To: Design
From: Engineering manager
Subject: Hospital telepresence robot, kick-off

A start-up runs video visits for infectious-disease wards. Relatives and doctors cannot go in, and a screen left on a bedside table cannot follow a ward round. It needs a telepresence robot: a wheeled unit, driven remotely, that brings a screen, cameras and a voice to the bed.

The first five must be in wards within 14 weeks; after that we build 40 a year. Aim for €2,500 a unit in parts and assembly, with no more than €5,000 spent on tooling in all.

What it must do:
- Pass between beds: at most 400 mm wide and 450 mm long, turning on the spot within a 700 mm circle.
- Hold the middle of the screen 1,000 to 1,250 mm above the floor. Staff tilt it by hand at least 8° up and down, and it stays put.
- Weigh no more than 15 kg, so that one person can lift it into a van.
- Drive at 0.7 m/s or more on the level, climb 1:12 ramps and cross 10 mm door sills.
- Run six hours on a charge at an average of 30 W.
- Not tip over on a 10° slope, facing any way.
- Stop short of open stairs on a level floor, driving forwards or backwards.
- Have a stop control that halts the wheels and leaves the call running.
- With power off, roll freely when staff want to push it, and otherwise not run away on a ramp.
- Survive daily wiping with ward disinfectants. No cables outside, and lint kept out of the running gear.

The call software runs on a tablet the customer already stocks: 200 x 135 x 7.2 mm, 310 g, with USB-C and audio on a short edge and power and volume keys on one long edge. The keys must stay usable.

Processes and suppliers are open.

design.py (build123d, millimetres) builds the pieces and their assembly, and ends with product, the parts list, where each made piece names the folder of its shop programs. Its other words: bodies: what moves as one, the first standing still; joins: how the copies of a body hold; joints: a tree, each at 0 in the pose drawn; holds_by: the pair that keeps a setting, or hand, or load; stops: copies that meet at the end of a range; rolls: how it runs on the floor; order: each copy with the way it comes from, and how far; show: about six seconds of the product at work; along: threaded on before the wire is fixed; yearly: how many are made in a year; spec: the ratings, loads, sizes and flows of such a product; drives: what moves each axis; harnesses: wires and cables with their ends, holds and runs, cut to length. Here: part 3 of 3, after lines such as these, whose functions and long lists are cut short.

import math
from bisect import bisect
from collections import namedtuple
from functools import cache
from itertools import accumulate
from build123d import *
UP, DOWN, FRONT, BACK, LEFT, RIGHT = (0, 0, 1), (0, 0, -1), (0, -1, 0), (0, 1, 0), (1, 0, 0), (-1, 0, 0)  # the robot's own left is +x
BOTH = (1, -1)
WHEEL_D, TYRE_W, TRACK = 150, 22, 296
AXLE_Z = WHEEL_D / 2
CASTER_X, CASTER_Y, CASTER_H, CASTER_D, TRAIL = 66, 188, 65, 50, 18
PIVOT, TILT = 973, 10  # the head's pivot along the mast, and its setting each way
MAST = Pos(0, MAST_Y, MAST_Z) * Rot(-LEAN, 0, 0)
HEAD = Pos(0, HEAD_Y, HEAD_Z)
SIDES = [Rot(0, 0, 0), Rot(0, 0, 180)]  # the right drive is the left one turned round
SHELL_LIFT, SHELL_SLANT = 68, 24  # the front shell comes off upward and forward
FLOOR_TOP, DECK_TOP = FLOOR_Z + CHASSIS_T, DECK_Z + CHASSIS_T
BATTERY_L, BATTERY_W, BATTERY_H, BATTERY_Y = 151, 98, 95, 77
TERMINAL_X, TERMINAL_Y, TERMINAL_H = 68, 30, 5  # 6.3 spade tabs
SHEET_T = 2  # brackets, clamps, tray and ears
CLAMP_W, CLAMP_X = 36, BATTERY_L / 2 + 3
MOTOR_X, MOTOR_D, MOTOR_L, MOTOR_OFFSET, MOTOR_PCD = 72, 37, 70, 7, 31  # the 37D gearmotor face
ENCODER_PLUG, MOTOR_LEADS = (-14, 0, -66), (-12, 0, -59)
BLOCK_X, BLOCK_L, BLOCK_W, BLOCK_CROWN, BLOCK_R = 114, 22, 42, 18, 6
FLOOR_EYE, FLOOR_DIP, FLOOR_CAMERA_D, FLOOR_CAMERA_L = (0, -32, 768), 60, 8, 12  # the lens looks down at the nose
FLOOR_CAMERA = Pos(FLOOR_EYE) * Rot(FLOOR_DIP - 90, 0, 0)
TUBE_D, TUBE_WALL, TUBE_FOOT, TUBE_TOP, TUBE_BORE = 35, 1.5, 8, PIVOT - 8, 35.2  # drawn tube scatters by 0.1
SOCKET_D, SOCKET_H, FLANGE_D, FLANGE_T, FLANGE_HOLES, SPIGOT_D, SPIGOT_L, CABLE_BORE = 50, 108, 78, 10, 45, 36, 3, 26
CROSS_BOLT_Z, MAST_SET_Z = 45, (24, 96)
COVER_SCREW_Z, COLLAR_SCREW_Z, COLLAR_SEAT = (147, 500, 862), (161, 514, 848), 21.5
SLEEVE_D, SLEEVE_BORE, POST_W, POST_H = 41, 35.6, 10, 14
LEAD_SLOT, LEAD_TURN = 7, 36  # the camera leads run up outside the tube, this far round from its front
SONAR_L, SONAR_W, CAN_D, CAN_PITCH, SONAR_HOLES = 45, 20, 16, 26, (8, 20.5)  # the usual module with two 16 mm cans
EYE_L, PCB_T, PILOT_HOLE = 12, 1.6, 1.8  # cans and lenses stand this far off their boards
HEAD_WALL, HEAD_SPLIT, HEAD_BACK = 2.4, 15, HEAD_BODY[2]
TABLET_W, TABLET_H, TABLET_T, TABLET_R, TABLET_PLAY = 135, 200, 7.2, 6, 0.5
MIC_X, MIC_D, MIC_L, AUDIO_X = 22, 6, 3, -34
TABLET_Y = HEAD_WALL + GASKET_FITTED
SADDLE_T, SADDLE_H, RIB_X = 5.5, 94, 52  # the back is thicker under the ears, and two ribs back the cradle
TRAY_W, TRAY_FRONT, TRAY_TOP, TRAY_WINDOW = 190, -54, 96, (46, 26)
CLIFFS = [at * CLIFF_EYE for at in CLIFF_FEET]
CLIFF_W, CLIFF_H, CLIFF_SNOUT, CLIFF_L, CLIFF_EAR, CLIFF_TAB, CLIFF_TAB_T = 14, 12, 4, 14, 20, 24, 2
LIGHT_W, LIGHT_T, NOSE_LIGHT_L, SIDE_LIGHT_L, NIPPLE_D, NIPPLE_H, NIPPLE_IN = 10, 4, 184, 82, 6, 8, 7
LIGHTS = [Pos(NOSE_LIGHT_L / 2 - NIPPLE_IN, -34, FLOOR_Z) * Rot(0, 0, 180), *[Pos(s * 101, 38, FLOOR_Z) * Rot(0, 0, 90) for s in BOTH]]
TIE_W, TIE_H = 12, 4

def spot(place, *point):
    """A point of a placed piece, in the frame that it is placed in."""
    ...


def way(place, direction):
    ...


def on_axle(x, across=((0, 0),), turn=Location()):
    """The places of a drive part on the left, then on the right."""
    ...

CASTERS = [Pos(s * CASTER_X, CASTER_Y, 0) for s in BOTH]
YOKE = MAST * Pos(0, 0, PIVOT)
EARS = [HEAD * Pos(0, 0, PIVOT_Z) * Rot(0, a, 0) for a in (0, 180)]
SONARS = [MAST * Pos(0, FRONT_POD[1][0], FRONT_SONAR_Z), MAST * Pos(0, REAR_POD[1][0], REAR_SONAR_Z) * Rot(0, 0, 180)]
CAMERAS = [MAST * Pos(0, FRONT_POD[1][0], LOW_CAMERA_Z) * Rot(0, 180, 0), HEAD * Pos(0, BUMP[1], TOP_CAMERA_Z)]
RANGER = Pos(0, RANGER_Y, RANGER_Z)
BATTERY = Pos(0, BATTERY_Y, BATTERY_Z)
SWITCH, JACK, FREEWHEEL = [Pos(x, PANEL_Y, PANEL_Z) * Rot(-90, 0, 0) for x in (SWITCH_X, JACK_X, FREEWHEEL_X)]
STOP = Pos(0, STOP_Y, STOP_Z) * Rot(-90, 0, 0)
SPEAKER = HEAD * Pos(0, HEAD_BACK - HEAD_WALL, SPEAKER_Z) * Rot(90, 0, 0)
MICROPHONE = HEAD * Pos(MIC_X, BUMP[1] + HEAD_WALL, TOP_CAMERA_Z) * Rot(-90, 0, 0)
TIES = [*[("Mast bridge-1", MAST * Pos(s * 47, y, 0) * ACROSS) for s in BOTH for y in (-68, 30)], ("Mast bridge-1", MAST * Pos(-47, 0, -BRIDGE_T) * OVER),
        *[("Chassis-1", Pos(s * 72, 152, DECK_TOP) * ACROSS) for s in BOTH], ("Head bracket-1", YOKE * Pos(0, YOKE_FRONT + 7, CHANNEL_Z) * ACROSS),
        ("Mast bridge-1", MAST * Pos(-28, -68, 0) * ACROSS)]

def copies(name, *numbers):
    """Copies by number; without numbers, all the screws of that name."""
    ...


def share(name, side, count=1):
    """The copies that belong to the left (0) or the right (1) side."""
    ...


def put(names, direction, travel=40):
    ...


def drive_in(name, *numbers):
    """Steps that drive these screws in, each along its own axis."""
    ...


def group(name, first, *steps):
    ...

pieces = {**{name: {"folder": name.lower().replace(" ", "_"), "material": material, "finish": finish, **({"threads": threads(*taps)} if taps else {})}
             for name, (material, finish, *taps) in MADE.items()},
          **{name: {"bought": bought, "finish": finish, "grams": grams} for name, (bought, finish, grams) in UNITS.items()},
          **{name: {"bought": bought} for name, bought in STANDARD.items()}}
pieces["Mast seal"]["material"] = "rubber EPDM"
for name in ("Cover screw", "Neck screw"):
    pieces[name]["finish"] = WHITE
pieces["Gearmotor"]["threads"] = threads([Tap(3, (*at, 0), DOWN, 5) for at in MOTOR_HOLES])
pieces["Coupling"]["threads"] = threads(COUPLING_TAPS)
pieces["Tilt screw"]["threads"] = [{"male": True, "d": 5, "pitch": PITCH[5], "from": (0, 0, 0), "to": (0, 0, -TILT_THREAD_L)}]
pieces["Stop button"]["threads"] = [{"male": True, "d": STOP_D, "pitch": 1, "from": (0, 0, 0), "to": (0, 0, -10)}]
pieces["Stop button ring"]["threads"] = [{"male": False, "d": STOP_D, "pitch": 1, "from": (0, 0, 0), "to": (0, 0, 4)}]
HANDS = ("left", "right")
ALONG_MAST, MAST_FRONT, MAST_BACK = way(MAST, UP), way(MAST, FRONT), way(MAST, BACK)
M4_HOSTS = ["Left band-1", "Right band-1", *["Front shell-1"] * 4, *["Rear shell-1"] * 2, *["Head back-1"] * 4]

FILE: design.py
STANDOFF_HOSTS = [*["Board tray-1"] * 8, *["Mast bridge-1"] * 4, "Tilt ear-1", "Tilt ear-2"]
M3_HOSTS = [*["Front shell-1"] * 4, *["Head front-1"] * 10, *[f"{name} collar-1" for name in ("Sensor", "Middle", "Camera") for _ in BOTH]]


def drive_steps(k):
    """Builds one side's bearing unit and motor, and bolts them to the chassis."""
    outward, inward = way(SIDES[k], LEFT), way(SIDES[k], RIGHT)
    bearing = [[f"Bearing outer ring-{n}", f"Bearing inner ring-{n}"] for n in (2 * k + 1, 2 * k + 2)]
    mine = lambda count: range(k * count + 1, k * count + count + 1)
    return [group(f"{HANDS[k]} shaft", share("Wheel shaft", k), put(bearing[0], inward), put(share("Bearing spacer", k), inward), put(bearing[1], inward),
                  put(share("Shaft clip", k) + share("Shaft key", k, 2), UP)),
            group(f"{HANDS[k]} bearing unit", share("Bearing block", k), put(f"@{HANDS[k]} shaft", inward, 50), put(share("Bearing cap", k), inward), *drive_in("Cap screw", *mine(4))),
            group(f"{HANDS[k]} motor", share("Motor bracket", k), put(share("Gearmotor", k) + share("Gearmotor shaft", k), inward), *drive_in("Motor screw", *mine(6))),
            put(f"@{HANDS[k]} motor", UP, 140), *drive_in("Bracket screw", *mine(4)), put(share("Coupling", k), outward, 60),
            put(f"@{HANDS[k]} bearing unit", outward, 50), *drive_in("Block screw", *mine(4)), *drive_in("Coupling screw", *mine(2))]


def wheel_steps(k):
    outward = way(SIDES[k], LEFT)
    return [group(f"{HANDS[k]} tyred wheel", share("Wheel", k), put(share("Tyre", k), way(SIDES[k], RIGHT))), put(f"@{HANDS[k]} tyred wheel", outward),
            *drive_in("Wheel screw", *range(4 * k + 1, 4 * k + 5)), put(share("Hub cap", k), outward), *drive_in("Axle screw", k + 1)]


def cliff_steps(*numbers):
    return [step for k in numbers for step in (group(f"cliff {k}", f"Cliff holder-{k}", put(f"Cliff sensor-{k}", way(CLIFFS[k - 1], UP)), *drive_in("Sensor screw", k)),
                                               put(f"@cliff {k}", UP), *drive_in("Post screw", 2 * k - 1, 2 * k))]


def collar_steps(k, name, *steps):
    """Fits out a collar, slides it down the tube and screws it there."""
    return [group(name.lower(), f"{name}-1", put(f"Insert M3-{15 + 2 * k}", MAST_BACK, 15), put(f"Insert M3-{16 + 2 * k}", MAST_FRONT, 15), *steps),
            put(f"@{name.lower()}", ALONG_MAST, PIVOT + 100 - COVER_SCREW_Z[k]), *drive_in("Collar screw", k + 1)]


def hinge_steps(k):
    outward = way(SIDES[k], LEFT)
    return [put(names, outward) for names in (f"Friction pad-{3 + k}", share("Thrust plate", k), share("Disc springs", k, 2), share("Tilt screw", k, 2))]


# Service: fuse and power board lie under the rear shell; boards and motors under the front shell, which comes off after the wheels and the front mast cover.
# The battery then slides out to the left, past its clamp and the left band, both unscrewed. Mast tube and head stay on.
order = [
    {"put": ["Chassis-1"]}, put(copies("Caster pad", 1, 2), DOWN),
    *[put([f"Caster {part}-{k}" for part in ("plate", "fork", "wheel")], DOWN) for k in (1, 2)], put(copies("Caster screw"), DOWN, 80),
    group("nose sensor", "Nose holder-1", put("Nose ranger-1", FRONT), *drive_in("Ranger screw")), put("@nose sensor", UP),
    *drive_in("Holder screw"), *cliff_steps(3, 4), put(copies("Tie mount", 6, 7), UP),
    put(["Nose light-1", "Side light-1", "Side light-2"], DOWN, 20), put(copies("Skid", 1, 2), DOWN, 10), *drive_in("Skid screw"),
    put("Battery pad-1", UP), put("Battery-1", UP, 60), put(copies("Battery clamp", 1, 2), UP, 110), *drive_in("Clamp screw"),
    group("bridge", "Mast bridge-1", put(copies("Standoff", 9, 10, 11, 12), FRONT, 15), put("Mast socket-1", ALONG_MAST), *drive_in("Flange screw"),
          put(copies("Tie mount", 1, 2, 3, 4, 9), ALONG_MAST), put("Tie mount-5", way(MAST, DOWN))),
    put("@bridge", UP, 110), *drive_in("Bridge screw"),
    *drive_steps(0), *drive_steps(1), put("Wheel hub-1", LEFT), put("Wheel hub-2", RIGHT), *drive_in("Hub set screw"),
    group("tray", "Board tray-1", put(copies("Standoff", *range(1, 9)), DOWN, 15), *cliff_steps(1, 2)), put("@tray", UP, 90), *drive_in("Tray screw"),
    put(["Driver board-1", "Controller board-1"], UP, 80), put("Power board-1", BACK, 50), *drive_in("Board screw"),
    put("Mast tube-1", ALONG_MAST, 110), *drive_in("Cross bolt"), *drive_in("Mast set screw"),
    *collar_steps(0, "Sensor collar", put(["Sonar-1", "Camera-1"], MAST_FRONT), put("Sonar-2", MAST_BACK), *drive_in("Module screw", *range(1, 7))),
    *collar_steps(1, "Middle collar"), *collar_steps(2, "Camera collar", put("Floor camera-1", way(MAST * FLOOR_CAMERA, DOWN), 20)),
    group("bracket", "Head bracket-1", put("Friction pad-1", LEFT), put("Friction pad-2", RIGHT)), put("@bracket", ALONG_MAST), *drive_in("Pinch screw"), put("Tie mount-8", ALONG_MAST),
    *[step for k, band in enumerate(M4_HOSTS[:2], 1) for step in (group(f"band {k}", band, put(f"Insert M4-{k}", DOWN, 15)), put(f"@band {k}", way(SIDES[k - 1], LEFT), 80))],
    *drive_in("Shell screw", 1, 2),
    group("front shell", "Front shell-1", put(copies("Insert M4", 3, 4, 5, 6), DOWN, 15), put(copies("Insert M3", 1, 2, 3, 4), BACK, 15)),
    {"put": ["@front shell"], "path": [(0, -SHELL_SLANT, SHELL_LIFT), (0, -220, 0)]}, *drive_in("Shell screw", 3, 4, 5, 6),
    group("rear shell", "Rear shell-1", put(copies("Insert M4", 7, 8), DOWN, 15), put(["Main switch-1", "Freewheel switch-1", "Charge socket-1", "Stop button-1"], BACK),
          put(["Socket nut-1", "Stop button ring-1"], FRONT)),
    put("@rear shell", BACK, 150), *drive_in("Shell screw", 7, 8), *drive_in("Seam screw"),
    *wheel_steps(0), *wheel_steps(1),
    group("rear cover", "Rear mast cover-1", put(copies("Mast seal", 1, 2), MAST_FRONT)), put("@rear cover", MAST_BACK, 80), put("Front mast cover-1", MAST_FRONT, 80),
    *drive_in("Cover screw"),
    *[group(f"ear {k}", f"Tilt ear-{k}", put(f"Standoff-{12 + k}", way(at, RIGHT), 15)) for k, at in enumerate(EARS, 1)],
    group("head back", "Head back-1", put(copies("Insert M4", 9, 10, 11, 12), BACK, 15), put("@ear 1", BACK), put("@ear 2", BACK), *drive_in("Ear screw"),
          put(["Head board-1", "Speaker-1"], FRONT), *drive_in("Head board screw")),
    put("@head back", FRONT, 90), *hinge_steps(0), *hinge_steps(1),
    group("cradle", "Tablet cradle-1", put(copies("Tablet pad", 1, 2, 3, 4), FRONT)),
    group("head front", "Head front-1", put(copies("Insert M3", *range(5, 15)), BACK, 15), put(["Screen gasket-1", "Camera-2", "Microphone-1"], BACK),
          *drive_in("Module screw", 7, 8), put(copies("Key plunger", 1, 2, 3), RIGHT, 15), put("Tablet-1", BACK), put("@cradle", BACK), *drive_in("Cradle screw")),
    put("@head front", FRONT), *drive_in("Head screw"),
    put("Neck cover-1", BACK, 130), *drive_in("Neck screw"),
]


# ---- Wiring
# Rails: BAT 12.8 V from the battery, through the 10 A fuse and the main switch to VBAT: 5.7 A at rated torque, 10 A for a moment at the drivers' limit.
#   VMOT 12.8 V 4 A, from VBAT through a soft-start transistor to the driver board, where each motor has a 4.3 A limit and a 2 A resettable fuse.
#   AUX 12.8 V 0.5 A, behind a 1.1 A fuse, for lights and stop circuit. CHARGE 14.6 V 2 A from the outside charger, behind a diode and a 3 A fuse.
#   +5V 2.2 A from the power board's converter, set to 5.2 V for the loss up the mast, to the head; of it +5V_CTL, fused 0.5 A, for controller and sensors, and +5V_CAM, fused 0.75 A, for the cameras.
#   VBUS 5 V 1.4 A to the tablet, switched by the head board's Power Delivery controller, which then makes the tablet the host by a data role swap.
# Motors: driver J3 and J4 (Left motor, Right motor). Encoders: controller J3 and J4 (Left encoder, Right encoder).
# Sonars: controller J5 (Sonars). Nose ranger and front cliff sensors: J6 (Nose sensors). Rear cliff sensors: J7 (Signal loom).
# Stop button: power board J2 (Rear panel). It opens COIL, which cuts VMOT and drops the driver board's brake relay; the controller reads both lines,
#   and the relay stays down after release until it is armed anew. Freewheel switch: in the relay's brake loops, driver J5 (Motor rail).
# Cameras: hub on the head board, J3, J7 and J8 (Top camera, Low camera, Floor camera).
DRIVER_LINK = "IN1 IN2 IS_L GND ENABLE ARM GND IS_R IN3 IN4"
USB_CORES = (("+5V_CAM", "red", 0.2), ("DM", "white", 0.01), ("DP", "green", 0.01), ("GND", "black", 0.2))


def on_board(name, ref, **more):
    return {"board": f"{name} board-1", "ref": ref, **more}


def end(copy, by, place, at, out, row=None, **more):
    return {"on": copy, "by": by, "at": spot(place, *at), "out": way(place, out), **({"row": way(place, row)} if row else {}), **more}


def tie(k, bundle):
    place = TIES[k - 1][1]
    return {"tie": f"Tie mount-{k}", "at": spot(place, 0, 0, TIE_H + bundle / 2 + 0.2), "along": way(place, LEFT)}


def breakout(at, along):
    return {"at": at, "along": along}


def tape(copy, at, along):
    return {"by": "tape", "on": copy, "at": at, "along": along}


def in_mast(*point):
    return spot(MAST, *point)


def on_tube(z, turn, d, tied=False):
    at = spot(MAST * Rot(0, 0, turn), 0, -(TUBE_D + d) / 2 - 0.2, z)
    return {"tie": "Mast tube-1", "at": at, "along": ALONG_MAST} if tied else tape("Mast tube-1", at, ALONG_MAST)


def in_head(*point):
    return spot(HEAD, *point)


def twisted(*via):
    return {"via": via, "cover": "twisted"}


def braided(*via):
    return {"via": via, "cover": "braid"}


def leads(nets, a, b, size="AWG26", amps=0.05, first=1):
    """Wires to the pins of b in their order, from the pins of a from first on."""
    colours = iter(("yellow", "white", "blue", "green", "orange", "violet", "grey", "brown"))
    return [[net, f"{a}.{first + k}", f"{b}.{k + 1}", f"{size} {'red' if net.startswith('+5V') else 'black' if net == 'GND' else next(colours)}", amps] for k, net in enumerate(nets.split())]


def usb(name, a, b, d):
    return {"kind": "4x0.08 screened cable", "d": d, "from": a, "to": b,
            "cores": [[f"{name}_{net}" if net[0] == "D" else net, str(k), str(k), colour, amps] for k, (net, colour, amps) in enumerate(USB_CORES, 1)]}


def cliff(k):
    return end(f"Cliff sensor-{k}", "JST PH 3", CLIFFS[k - 1], (0, CLIFF_L, 2.5), BACK, LEFT)


def sonar(k):
    return end(f"Sonar-{k}", "JST PH 4", SONARS[k - 1], (0, EYE_L + 4.4, -SONAR_L / 2), DOWN, LEFT)


def camera(k):
    return end(f"Camera-{k}", "JST GH 4", CAMERAS[k - 1], (0, EYE_L + 4.4, -6), DOWN, LEFT)


def light(copy, k):
    return end(copy, "JST ZH 2", LIGHTS[k], (0, 0, NIPPLE_H), UP, LEFT)


MOTORS, UNDER_TRAY = on_axle(MOTOR_X), TRAY_TOP - SHEET_T - 1.2
harnesses = [
    {"name": "Battery", "after": "Board screw-12",
     "ends": {"pwr": on_board("Power", "J1"), **{pole: end("Battery-1", "spade 6.3", BATTERY, (TERMINAL_X, s * TERMINAL_Y, BATTERY_H + TERMINAL_H), LEFT) for pole, s in (("plus", 1), ("minus", -1))}},
     "holds": {"y": breakout((88, 150, 140), BACK)},
     "runs": [["plus", 55, (94, 120, 140), "y", 95, (70, 196, 136), "pwr"], ["minus", 125, (100, 66, 140), (102, 112, 142), "y"]],
     "wires": [["BAT", "plus.1", "pwr.1", "AWG16 red silicone", 5.7], ["GND", "minus.1", "pwr.2", "AWG16 black silicone", 5.7]]},
    {"name": "Motor rail", "after": "Board screw-12",
     "ends": {"pwr": on_board("Power", "J3"), "drv": on_board("Driver", "J1"), "brake": on_board("Driver", "J5"),
              **{hand: end("Freewheel switch-1", "spade 4.8", FREEWHEEL, (0, s * 3.5, -17), DOWN, LEFT, pitch=7) for hand, s in zip(HANDS, BOTH)}},
     "holds": {"t1": tie(1, 6.6), "t2": tie(2, 6.6)},
     "runs": [twisted("pwr", 150, (46, 204, 108), (48, 196, 154), "t2", 100, "t1", 115, (62, 2, 168), (86, -16, 148), "drv"), twisted("t1", 100, (56, 4, 160), (74, -16, 140), "brake"),
              twisted("t2", 148, (46, 178, 182), (38, 200, 170), (26, 206, 136), "left"), twisted("t2", 148, (40, 174, 188), (28, 204, 184), (25, 212, 146), "right")],
     "wires": [["VMOT", "pwr.1", "drv.1", "AWG16 red silicone", 4], ["COIL", "pwr.2", "drv.2", "AWG22 white", 0.05], ["GND", "pwr.3", "drv.3", "AWG16 black silicone", 4],
               ["ML_B", "brake.1", "left.1", "AWG20 blue", 2], ["BRAKE_L", "brake.2", "left.2", "AWG20 blue", 2],
               ["BRAKE_R", "brake.3", "right.1", "AWG20 grey", 2], ["MR_B", "brake.4", "right.2", "AWG20 grey", 2]]},

    {"name": "Lights", "after": "Board screw-12",
     "ends": {"pwr": on_board("Power", "J6"), "nose": light("Nose light-1", 0), "left": light("Side light-1", 1), "right": light("Side light-2", 2)},
     "holds": {"t6": tie(6, 3), "t7": tie(7, 3), "y": breakout((102, 80, 64), FRONT), "floor": tape("Chassis-1", (BLOCK_X - 4, 0, FLOOR_TOP + 1.2), FRONT)},
     "runs": [["pwr", 120, (22, 190, 86), (66, 184, 82), "t6", 85, (90, 118, 74), "y", 60, (101, 48, 62), "left"], ["y", 90, (110, 40, 44), "floor", 80, (104, -26, 58), (88, -33, 62), "nose"],
              ["pwr", 120, (-22, 190, 86), (-66, 184, 82), "t7", 145, (-90, 118, 76), (-102, 58, 66), "right"]],
     "wires": [[net, f"pwr.{first + k}", f"{lamp}.{pin}", f"AWG26 {colour}", 0.2] for k, lamp in enumerate(("left", "nose", "right"))
               for net, first, pin, colour in (("AUX", 1, 1, "red"), ("LAMP", 4, 2, "green"))]},
    *[{"name": f"{hand.title()} motor", "after": "Board screw-12",
       "ends": {"drv": on_board("Driver", f"J{3 + k}", keyed="labels"), "motor": end(f"Gearmotor-{k + 1}", "lead", MOTORS[k], MOTOR_LEADS, RIGHT, BACK, pitch=3)},
       "runs": [twisted("motor", *via, "drv")],
       "wires": [[f"M{hand[0].upper()}_{leg}", f"drv.{pin}", f"motor.{pin}", f"AWG18 {colour} silicone", 2] for pin, leg, colour in ((1, "A", "red"), (2, "B", "black"))]}
      for k, (hand, via) in enumerate(zip(HANDS, ([125, (21, -6, 135), (41, -28, 146)], [138, (-12, 4, 130), (18, 4, 148), (45, -4, 142)])))],
    *[{"name": f"{hand.title()} encoder", "after": "Board screw-12",
       "ends": {"ctl": on_board("Controller", f"J{3 + k}", keyed="labels"), "encoder": end(f"Gearmotor-{k + 1}", "JST PH 4", MOTORS[k], ENCODER_PLUG, RIGHT, BACK, keyed="labels")},
       "runs": [["encoder", *via, "ctl"]], "wires": leads(f"+5V GND ENC_{hand[0].upper()}A ENC_{hand[0].upper()}B", "ctl", "encoder")}
      for k, (hand, via) in enumerate(zip(HANDS, ([100, (6, -8, 124), (-16, -26, 134)], [70, (-12, -5, 120), (-22, -12, 128)])))],
    {"name": "Driver link", "after": "Board screw-12", "ends": {"ctl": on_board("Controller", "J2"), "drv": on_board("Driver", "J2")},
     "runs": [["ctl", 120, (-36, -47, 136), (-5, -42, 142), (22, -29, 132), "drv"]], "wires": leads(DRIVER_LINK, "ctl", "drv", amps=0.01)},
    {"name": "Signal loom", "after": "Board screw-12",
     "ends": {"ctl": on_board("Controller", "J1"), "tail": on_board("Controller", "J7"), "pwr": on_board("Power", "J5"), "left": cliff(3), "right": cliff(4)},
     "holds": {"t3": tie(3, 4.4), "t4": tie(4, 4.4), "y": breakout((-40, 204, 132), DOWN)},
     "runs": [["ctl", 90, (-66, 10, 150), "t3", 100, "t4", 90, (-42, 190, 158), "y", 60, (-42, 196, 108), "pwr"], ["tail", 110, (-76, -2, 154), "t3"],
              ["y", 135, (-20, 212, 106), (18, 220, 112), (40, 236, 120), "left"], ["y", 70, (-38, 218, 116), (-44, 240, 120), "right"]],
     "wires": [*leads("+5V_CTL>+5V GND LIGHT BAT_SENSE CHG_SENSE RUN_SENSE STOP_SENSE", "pwr", "ctl", amps=0.3),
               *leads("+5V GND CLIFF3", "tail", "left"), *leads("+5V GND CLIFF4", "tail", "right", first=4)]},
    {"name": "Nose sensors", "after": "Board screw-12",
     "ends": {"ctl": on_board("Controller", "J6"), "left": cliff(1), "right": cliff(2), "ranger": end("Nose ranger-1", "JST PH 3", RANGER, (0, -3.5, 11), UP, LEFT)},
     "holds": {"y": breakout((-54, -62, 98), DOWN), **{f"tray{k}": tape("Board tray-1", (x, -46, UNDER_TRAY), LEFT) for k, x in ((1, 0), (2, 50))}},
     "runs": [["ctl", 70, (-64, -55, 132), "y", 85, (-40, -62, 80), (-10, -72, 82), "ranger"], ["ctl", 85, (-78, -44, 138), (-98, -44, 148), "right"],
              ["y", 75, (-38, -52, 82), "tray1", 51, "tray2", 130, (74, -60, 94), (82, -62, 122), (92, -48, 146), "left"]],
     "wires": [*leads("+5V GND CLIFF2", "ctl", "right"), *leads("RANGE GND +5V", "ctl", "ranger", first=4), *leads("+5V GND CLIFF1", "ctl", "left", first=7)]},
    {"name": "Sonars", "after": "@sensor collar", "ends": {"ctl": on_board("Controller", "J5"), "front": sonar(1), "rear": sonar(2)},
     "holds": {"t9": tie(9, 3.4), "socket": tape("Mast socket-1", in_mast(-SOCKET_D / 2 - 2, 0, 84), ALONG_MAST), "collar": tape("Sensor collar-1", in_mast(0, SLEEVE_D / 2 + 1.4, 182), ALONG_MAST)},
     "runs": [["ctl", 85, (-40, 12, 152), "t9", 120, (-28, 96, 200), "socket", 130, in_mast(-20, -18, 147), in_mast(-6, -36, 175), "front"],
              ["socket", 115, in_mast(-22, 16, 128), in_mast(-11, 22, 152), "collar", 65, "rear"]],
     "wires": [*leads("+5V TRIG_R ECHO_R GND", "ctl", "rear"), *leads("+5V TRIG_F ECHO_F GND", "ctl", "front", first=5)]},
    {"name": "Rear panel", "after": "Stop button ring-1",
     "ends": {"pwr": on_board("Power", "J2"), "switch": end("Main switch-1", "spade 4.8", SWITCH, (0, 0, -17), DOWN, LEFT, pitch=7),
              "jack": end("Charge socket-1", "solder", JACK, (0, 0, -13), DOWN, LEFT, pitch=4), "stop": end("Stop button-1", "solder", STOP, (0, 1.4, -27), BACK, LEFT, pitch=6)},
     "holds": {"roof": tape("Rear shell-1", (0, 202.4, 210), (0, -0.7, 0.7))},
     "runs": [["pwr", 130, (10, 196, 140), (-6, 202, 172), (-23, 210, 146), "switch"], ["pwr", 125, (14, 200, 142), (10, 214, 168), (2, 228, 144), "jack"],
              ["pwr", 135, (4, 194, 150), (-10, 222, 180), "roof", 80, (0, 164, 244), "stop"]],
     "wires": [["FUSED", "pwr.1", "switch.1", "AWG16 red silicone", 5.7], ["VBAT", "pwr.2", "switch.2", "AWG16 orange silicone", 5.7],
               ["CHARGE", "pwr.3", "jack.1", "AWG22 yellow", 2], ["GND", "pwr.4", "jack.2", "AWG22 black", 2],
               ["AUX", "pwr.5", "stop.1", "AWG22 blue", 0.05], ["COIL", "pwr.6", "stop.2", "AWG22 white", 0.05]]},
    {"name": "Mast", "after": "Mast tube-1",  # dropped through the tube with its plugs on, before the cross bolt
     "ends": {"pwr": on_board("Power", "J4"), "ctl": on_board("Controller", "J8", keyed="labels"), "hub": on_board("Head", "J1", after="Tilt screw-4")},
     "holds": {"t5": tie(5, 4.6), "t8": {**tie(8, 5.2), "after": "Tie mount-8"}, "clamp": tape("Battery clamp-2", (-CLAMP_X - SHEET_T - 0.5, BATTERY_Y, 122), BACK)},
     "runs": [["pwr", 150, (-60, 188, 130), (-80, 165, 140), (-80, 122, 148), "t5"],
              braided("t5", 1058, in_mast(-16, -2, -12), in_mast(0, -7, 10), in_mast(0, -9, CROSS_BOLT_Z), in_mast(0, 0, 130), in_mast(0, 2, 830),
                      in_mast(0, 6, PIVOT - 24), "t8", 90, in_head(0, 34, 26), "hub"),
              ["ctl", 140, (-100, -14, 140), (-98, 26, 136), "clamp", 75, (-76, 106, 136), "t5"]],
     "wires": [[net, f"pwr.{k + 1}", f"hub.{7 - k}", f"AWG24 {colour}", 1] for k, (net, colour) in enumerate((("+5V", "red"),) * 2 + (("GND", "black"),) * 2)],
     "cables": [{"kind": "3x0.08 screened cable", "d": 2.6, "from": "hub", "to": "ctl",
                 "cores": [["BASE_DM", "1", "3", "white", 0.01], ["BASE_DP", "2", "2", "green", 0.01], ["GND", "3", "1", "black", 0.05]]}]},
    {"name": "Low camera", "after": "Tie mount-8", "ends": {"hub": on_board("Head", "J7", keyed="labels", after="Tilt screw-4"), "camera": camera(1)},
     "holds": {**{f"tape{z}": on_tube(z, LEAD_TURN + 5, 2.6) for z in (370, 480, 610, 745, 880)}, "top": on_tube(925, 9, 2.6, True)},
     "runs": [["camera", 92, in_mast(2, -38, 310), "tape370", 111, "tape480", 131, "tape610", 136, "tape745", 136, "tape880", 47, "top", 125, in_head(4, 50, -4), in_head(4, 24, 16), "hub"]],
     "cables": [usb("LOW", "hub", "camera", 2.6)]},
    {"name": "Floor camera", "after": "Tie mount-8",
     "ends": {"hub": on_board("Head", "J8", keyed="labels", after="Tilt screw-4"), "camera": end("Floor camera-1", "lead", MAST * FLOOR_CAMERA, (0, 0, FLOOR_CAMERA_L), UP, LEFT, pitch=0.8)},
     "holds": {"tape": on_tube(880, LEAD_TURN - 6, 2.2), "top": on_tube(918, -7, 2.2, True)},
     "runs": [["camera", 108, in_mast(3, -20, 800), in_mast(9.5, -16.5, 835), "tape", 41, "top", 130, in_head(-4, 50, -4), in_head(-4, 24, 16), "hub"]],
     "cables": [usb("FLOOR", "hub", "camera", 2.2)]},
    {"name": "Top camera", "after": "Tilt screw-4", "ends": {"hub": on_board("Head", "J3"), "camera": camera(2)},
     "runs": [twisted("hub", 66, in_head(-14, 20, 122), "camera")], "wires": leads("+5V_CAM TOP_DM TOP_DP GND", "hub", "camera", "AWG28", 0.2)},
    {"name": "Tablet", "after": "Tilt screw-4",
     "ends": {"hub": on_board("Head", "J2"), "tablet": end("Tablet-1", "USB-C", HEAD, (0, TABLET_Y + TABLET_T / 2, TABLET_H / 2), UP, LEFT)},
     "runs": [["hub", 85, in_head(36, 18, 122), in_head(18, 10, 136), "tablet"]],
     "cables": [{"kind": "USB cable", "d": 2.8, "from": "hub", "to": "tablet",  # a captive USB-C lead with its CC core
                 "cores": [["VBUS", "1", "A4", "red", 1.4], ["TAB_DM", "2", "A7", "white", 0.01], ["TAB_DP", "3", "A6", "green", 0.01],
                           ["GND", "4", "A1", "black", 1.4], ["CC", "5", "A5", "blue", 0.01]]}]},
    {"name": "Tablet audio", "after": "Tilt screw-4",
     "ends": {"hub": on_board("Head", "J4"), "tablet": end("Tablet-1", "jack", HEAD, (AUDIO_X, TABLET_Y + TABLET_T / 2, TABLET_H / 2), UP, exit=LEFT)},
     "runs": [twisted("hub", 65, in_head(-20, 20, 122), in_head(-12, 10, 124), "tablet")], "wires": leads("MIC GND AUDIO", "hub", "tablet", "AWG28", 0.01)},
    {"name": "Microphone", "after": "Tilt screw-4",
     "ends": {"hub": on_board("Head", "J5"), "mic": end("Microphone-1", "solder", MICROPHONE, (0, 0, MIC_L), UP, LEFT, pitch=2)},
     "runs": [twisted("hub", 80, in_head(12, 23, 125), in_head(20, 20, 152), "mic")], "wires": leads("MIC GND", "hub", "mic", "AWG28", 0.01)},
    {"name": "Speaker", "after": "Head board screw-4",
     "ends": {"hub": on_board("Head", "J6"), "speaker": end("Speaker-1", "solder", SPEAKER, (0, 10, 5), BACK, LEFT, pitch=4)},
     "holds": {"tape": tape("Head back-1", in_head(-28, HEAD_BACK - SADDLE_T - 1.2, 0), UP)},
     "runs": [twisted("hub", 60, "tape", 75, "speaker")], "wires": leads("SPK+ SPK-", "hub", "speaker", amps=0.4)},
]

product = {
    "name": "Hospital telepresence robot",
    "yearly": 40,
    "pieces": pieces,
    "bodies": {
        "base": ["Chassis-1"],
        **{f"{hand} wheel": [copy for name, count in (("Gearmotor shaft", 1), ("Coupling", 1), ("Coupling screw", 2), ("Wheel shaft", 1), ("Shaft clip", 1), ("Bearing inner ring", 2),
                                                      ("Bearing spacer", 1), ("Shaft key", 2), ("Wheel hub", 1), ("Hub set screw", 1), ("Wheel", 1), ("Tyre", 1), ("Wheel screw", 4), ("Hub cap", 1), ("Axle screw", 1))
                             for copy in share(name, k, count)] for k, hand in enumerate(HANDS)},
        **{f"{hand} caster {part}": share(f"Caster {part}", k) for k, hand in enumerate(HANDS) for part in ("fork", "wheel")},
        "head": ["Head back-1", "Head front-1", "Neck cover-1", "Tilt ear-1", "Tilt ear-2", "Head board-1", "Speaker-1", "Microphone-1", "Camera-2", "Screen gasket-1", "Tablet-1", *copies("Key plunger", 1, 2, 3),
                 "Tablet cradle-1", *copies("Tablet pad", 1, 2, 3, 4), *copies("Standoff", 13, 14), *copies("Insert M4", 9, 10, 11, 12), *copies("Insert M3", *range(5, 15)), *copies("Module screw", 7, 8),
                 *[copy for name in ("Ear screw", "Head board screw", "Cradle screw", "Head screw", "Neck screw") for copy in copies(name)]],
    },
    "joins": [
        *[[f"Insert M{d}-{k}", host, "press"] for d, hosts in ((4, M4_HOSTS), (3, M3_HOSTS)) for k, host in enumerate(hosts, 1)],  # knurled and melted in
        *[[f"Standoff-{k}", host, "press"] for k, host in enumerate(STANDOFF_HOSTS, 1)],  # self-clinching
        *[[f"Bearing inner ring-{k}", f"Wheel shaft-{(k + 1) // 2}", "press"] for k in range(1, 5)],
        *[[f"Tyre-{k}", f"Wheel-{k}", "glue"] for k in (1, 2)],
        *[[f"Coupling-{k}", f"{shaft} shaft-{k}", "clamp"] for k in (1, 2) for shaft in ("Gearmotor", "Wheel")],
        *[[f"Mast seal-{k}", "Rear mast cover-1", "glue"] for k in (1, 2)],
        *[[f"Friction pad-{k}", "Head bracket-1", "glue"] for k in (1, 2)],
        *[[f"Tie mount-{k}", host, "glue"] for k, (host, _) in enumerate(TIES, 1)],  # mounts, lights and pads stick by their own backing
        *[[copy, "Chassis-1", "glue"] for copy in ("Nose light-1", "Side light-1", "Side light-2", "Battery pad-1")],
        *[[f"{name} switch-1", "Rear shell-1", "snap"] for name in ("Main", "Freewheel")], ["Head bracket-1", "Mast tube-1", "clamp"], ["Floor camera-1", "Camera collar-1", "glue"],
        ["Speaker-1", "Head back-1", "glue"], ["Microphone-1", "Head front-1", "glue"], *[[copy, "Tablet cradle-1", "glue"] for copy in copies("Tablet pad", 1, 2, 3, 4)],
    ],
    "joints": [
        *[{"name": f"{hand} wheel", "type": "hinge", "on": "base", "moves": f"{hand} wheel", "at": (s * TRACK / 2, 0, AXLE_Z), "axis": LEFT} for s, hand in zip(BOTH, HANDS)],
        *[{"name": f"{hand} swivel", "type": "hinge", "on": "base", "moves": f"{hand} caster fork", "at": spot(at, 0, 0, CASTER_H - 9), "axis": UP} for at, hand in zip(CASTERS, HANDS)],
        *[{"name": f"{hand} caster", "type": "hinge", "on": f"{hand} caster fork", "moves": f"{hand} caster wheel", "at": spot(at, 0, TRAIL, CASTER_D / 2), "axis": LEFT}
          for at, hand in zip(CASTERS, HANDS)],
        # Set by hand. Disc springs squeeze each ear between two pads, which hold 2.5 N m against the 0.6 of the head's weight
        {"name": "head tilt", "type": "hinge", "on": "base", "moves": "head", "at": spot(YOKE, 0, 0, 0), "axis": LEFT, "range": [-TILT, TILT], "holds_by": ["Tilt ear-1", "Friction pad-1"]},
    ],
    "stops": [{"joint": "head tilt", "at": s * TILT, "between": ["Tilt ear-1", "Tilt screw-2"]} for s in BOTH],
    # The gearing is inside the bought motors: rated torque takes 2 A, and the drivers' 4.3 A limit sets the peak.
    # Stopped or switched off, a relay shorts their windings: the robot stands on the level and creeps at 0.1 m/s down a 1:12 ramp. The freewheel switch lets it be pushed.
    "drives": [{"joint": f"{hand} wheel", "by": [f"Gearmotor-{k}", f"Gearmotor shaft-{k}"], "rated": 0.9, "peak": 2.0, "speed": 620, "brake": False} for k, hand in enumerate(HANDS, 1)],
    "rolls": {"along": FRONT, "wheels": [[f"{hand} {joint}", f"{tread}-{k}"] for joint, tread in (("wheel", "Tyre"), ("caster", "Caster wheel")) for k, hand in enumerate(HANDS, 1)]},
    "order": order,
    "harnesses": harnesses,
    "show": [{"light": True, "seconds": 0.5}, {"move": {"roll": 600}, "seconds": 2}, {"move": {"head tilt": TILT}, "seconds": 0.8}, {"move": {"head tilt": -TILT}, "seconds": 1},
             {"move": {"head tilt": 0, "left swivel": 180, "right swivel": -180}, "seconds": 0.8}, {"move": {"roll": 0}, "seconds": 2}],
    "spec": {"grams": 12000, "size": [320, 398, 1300], "volts": 12.8, "watts": 30, "run_hours": 6},
}
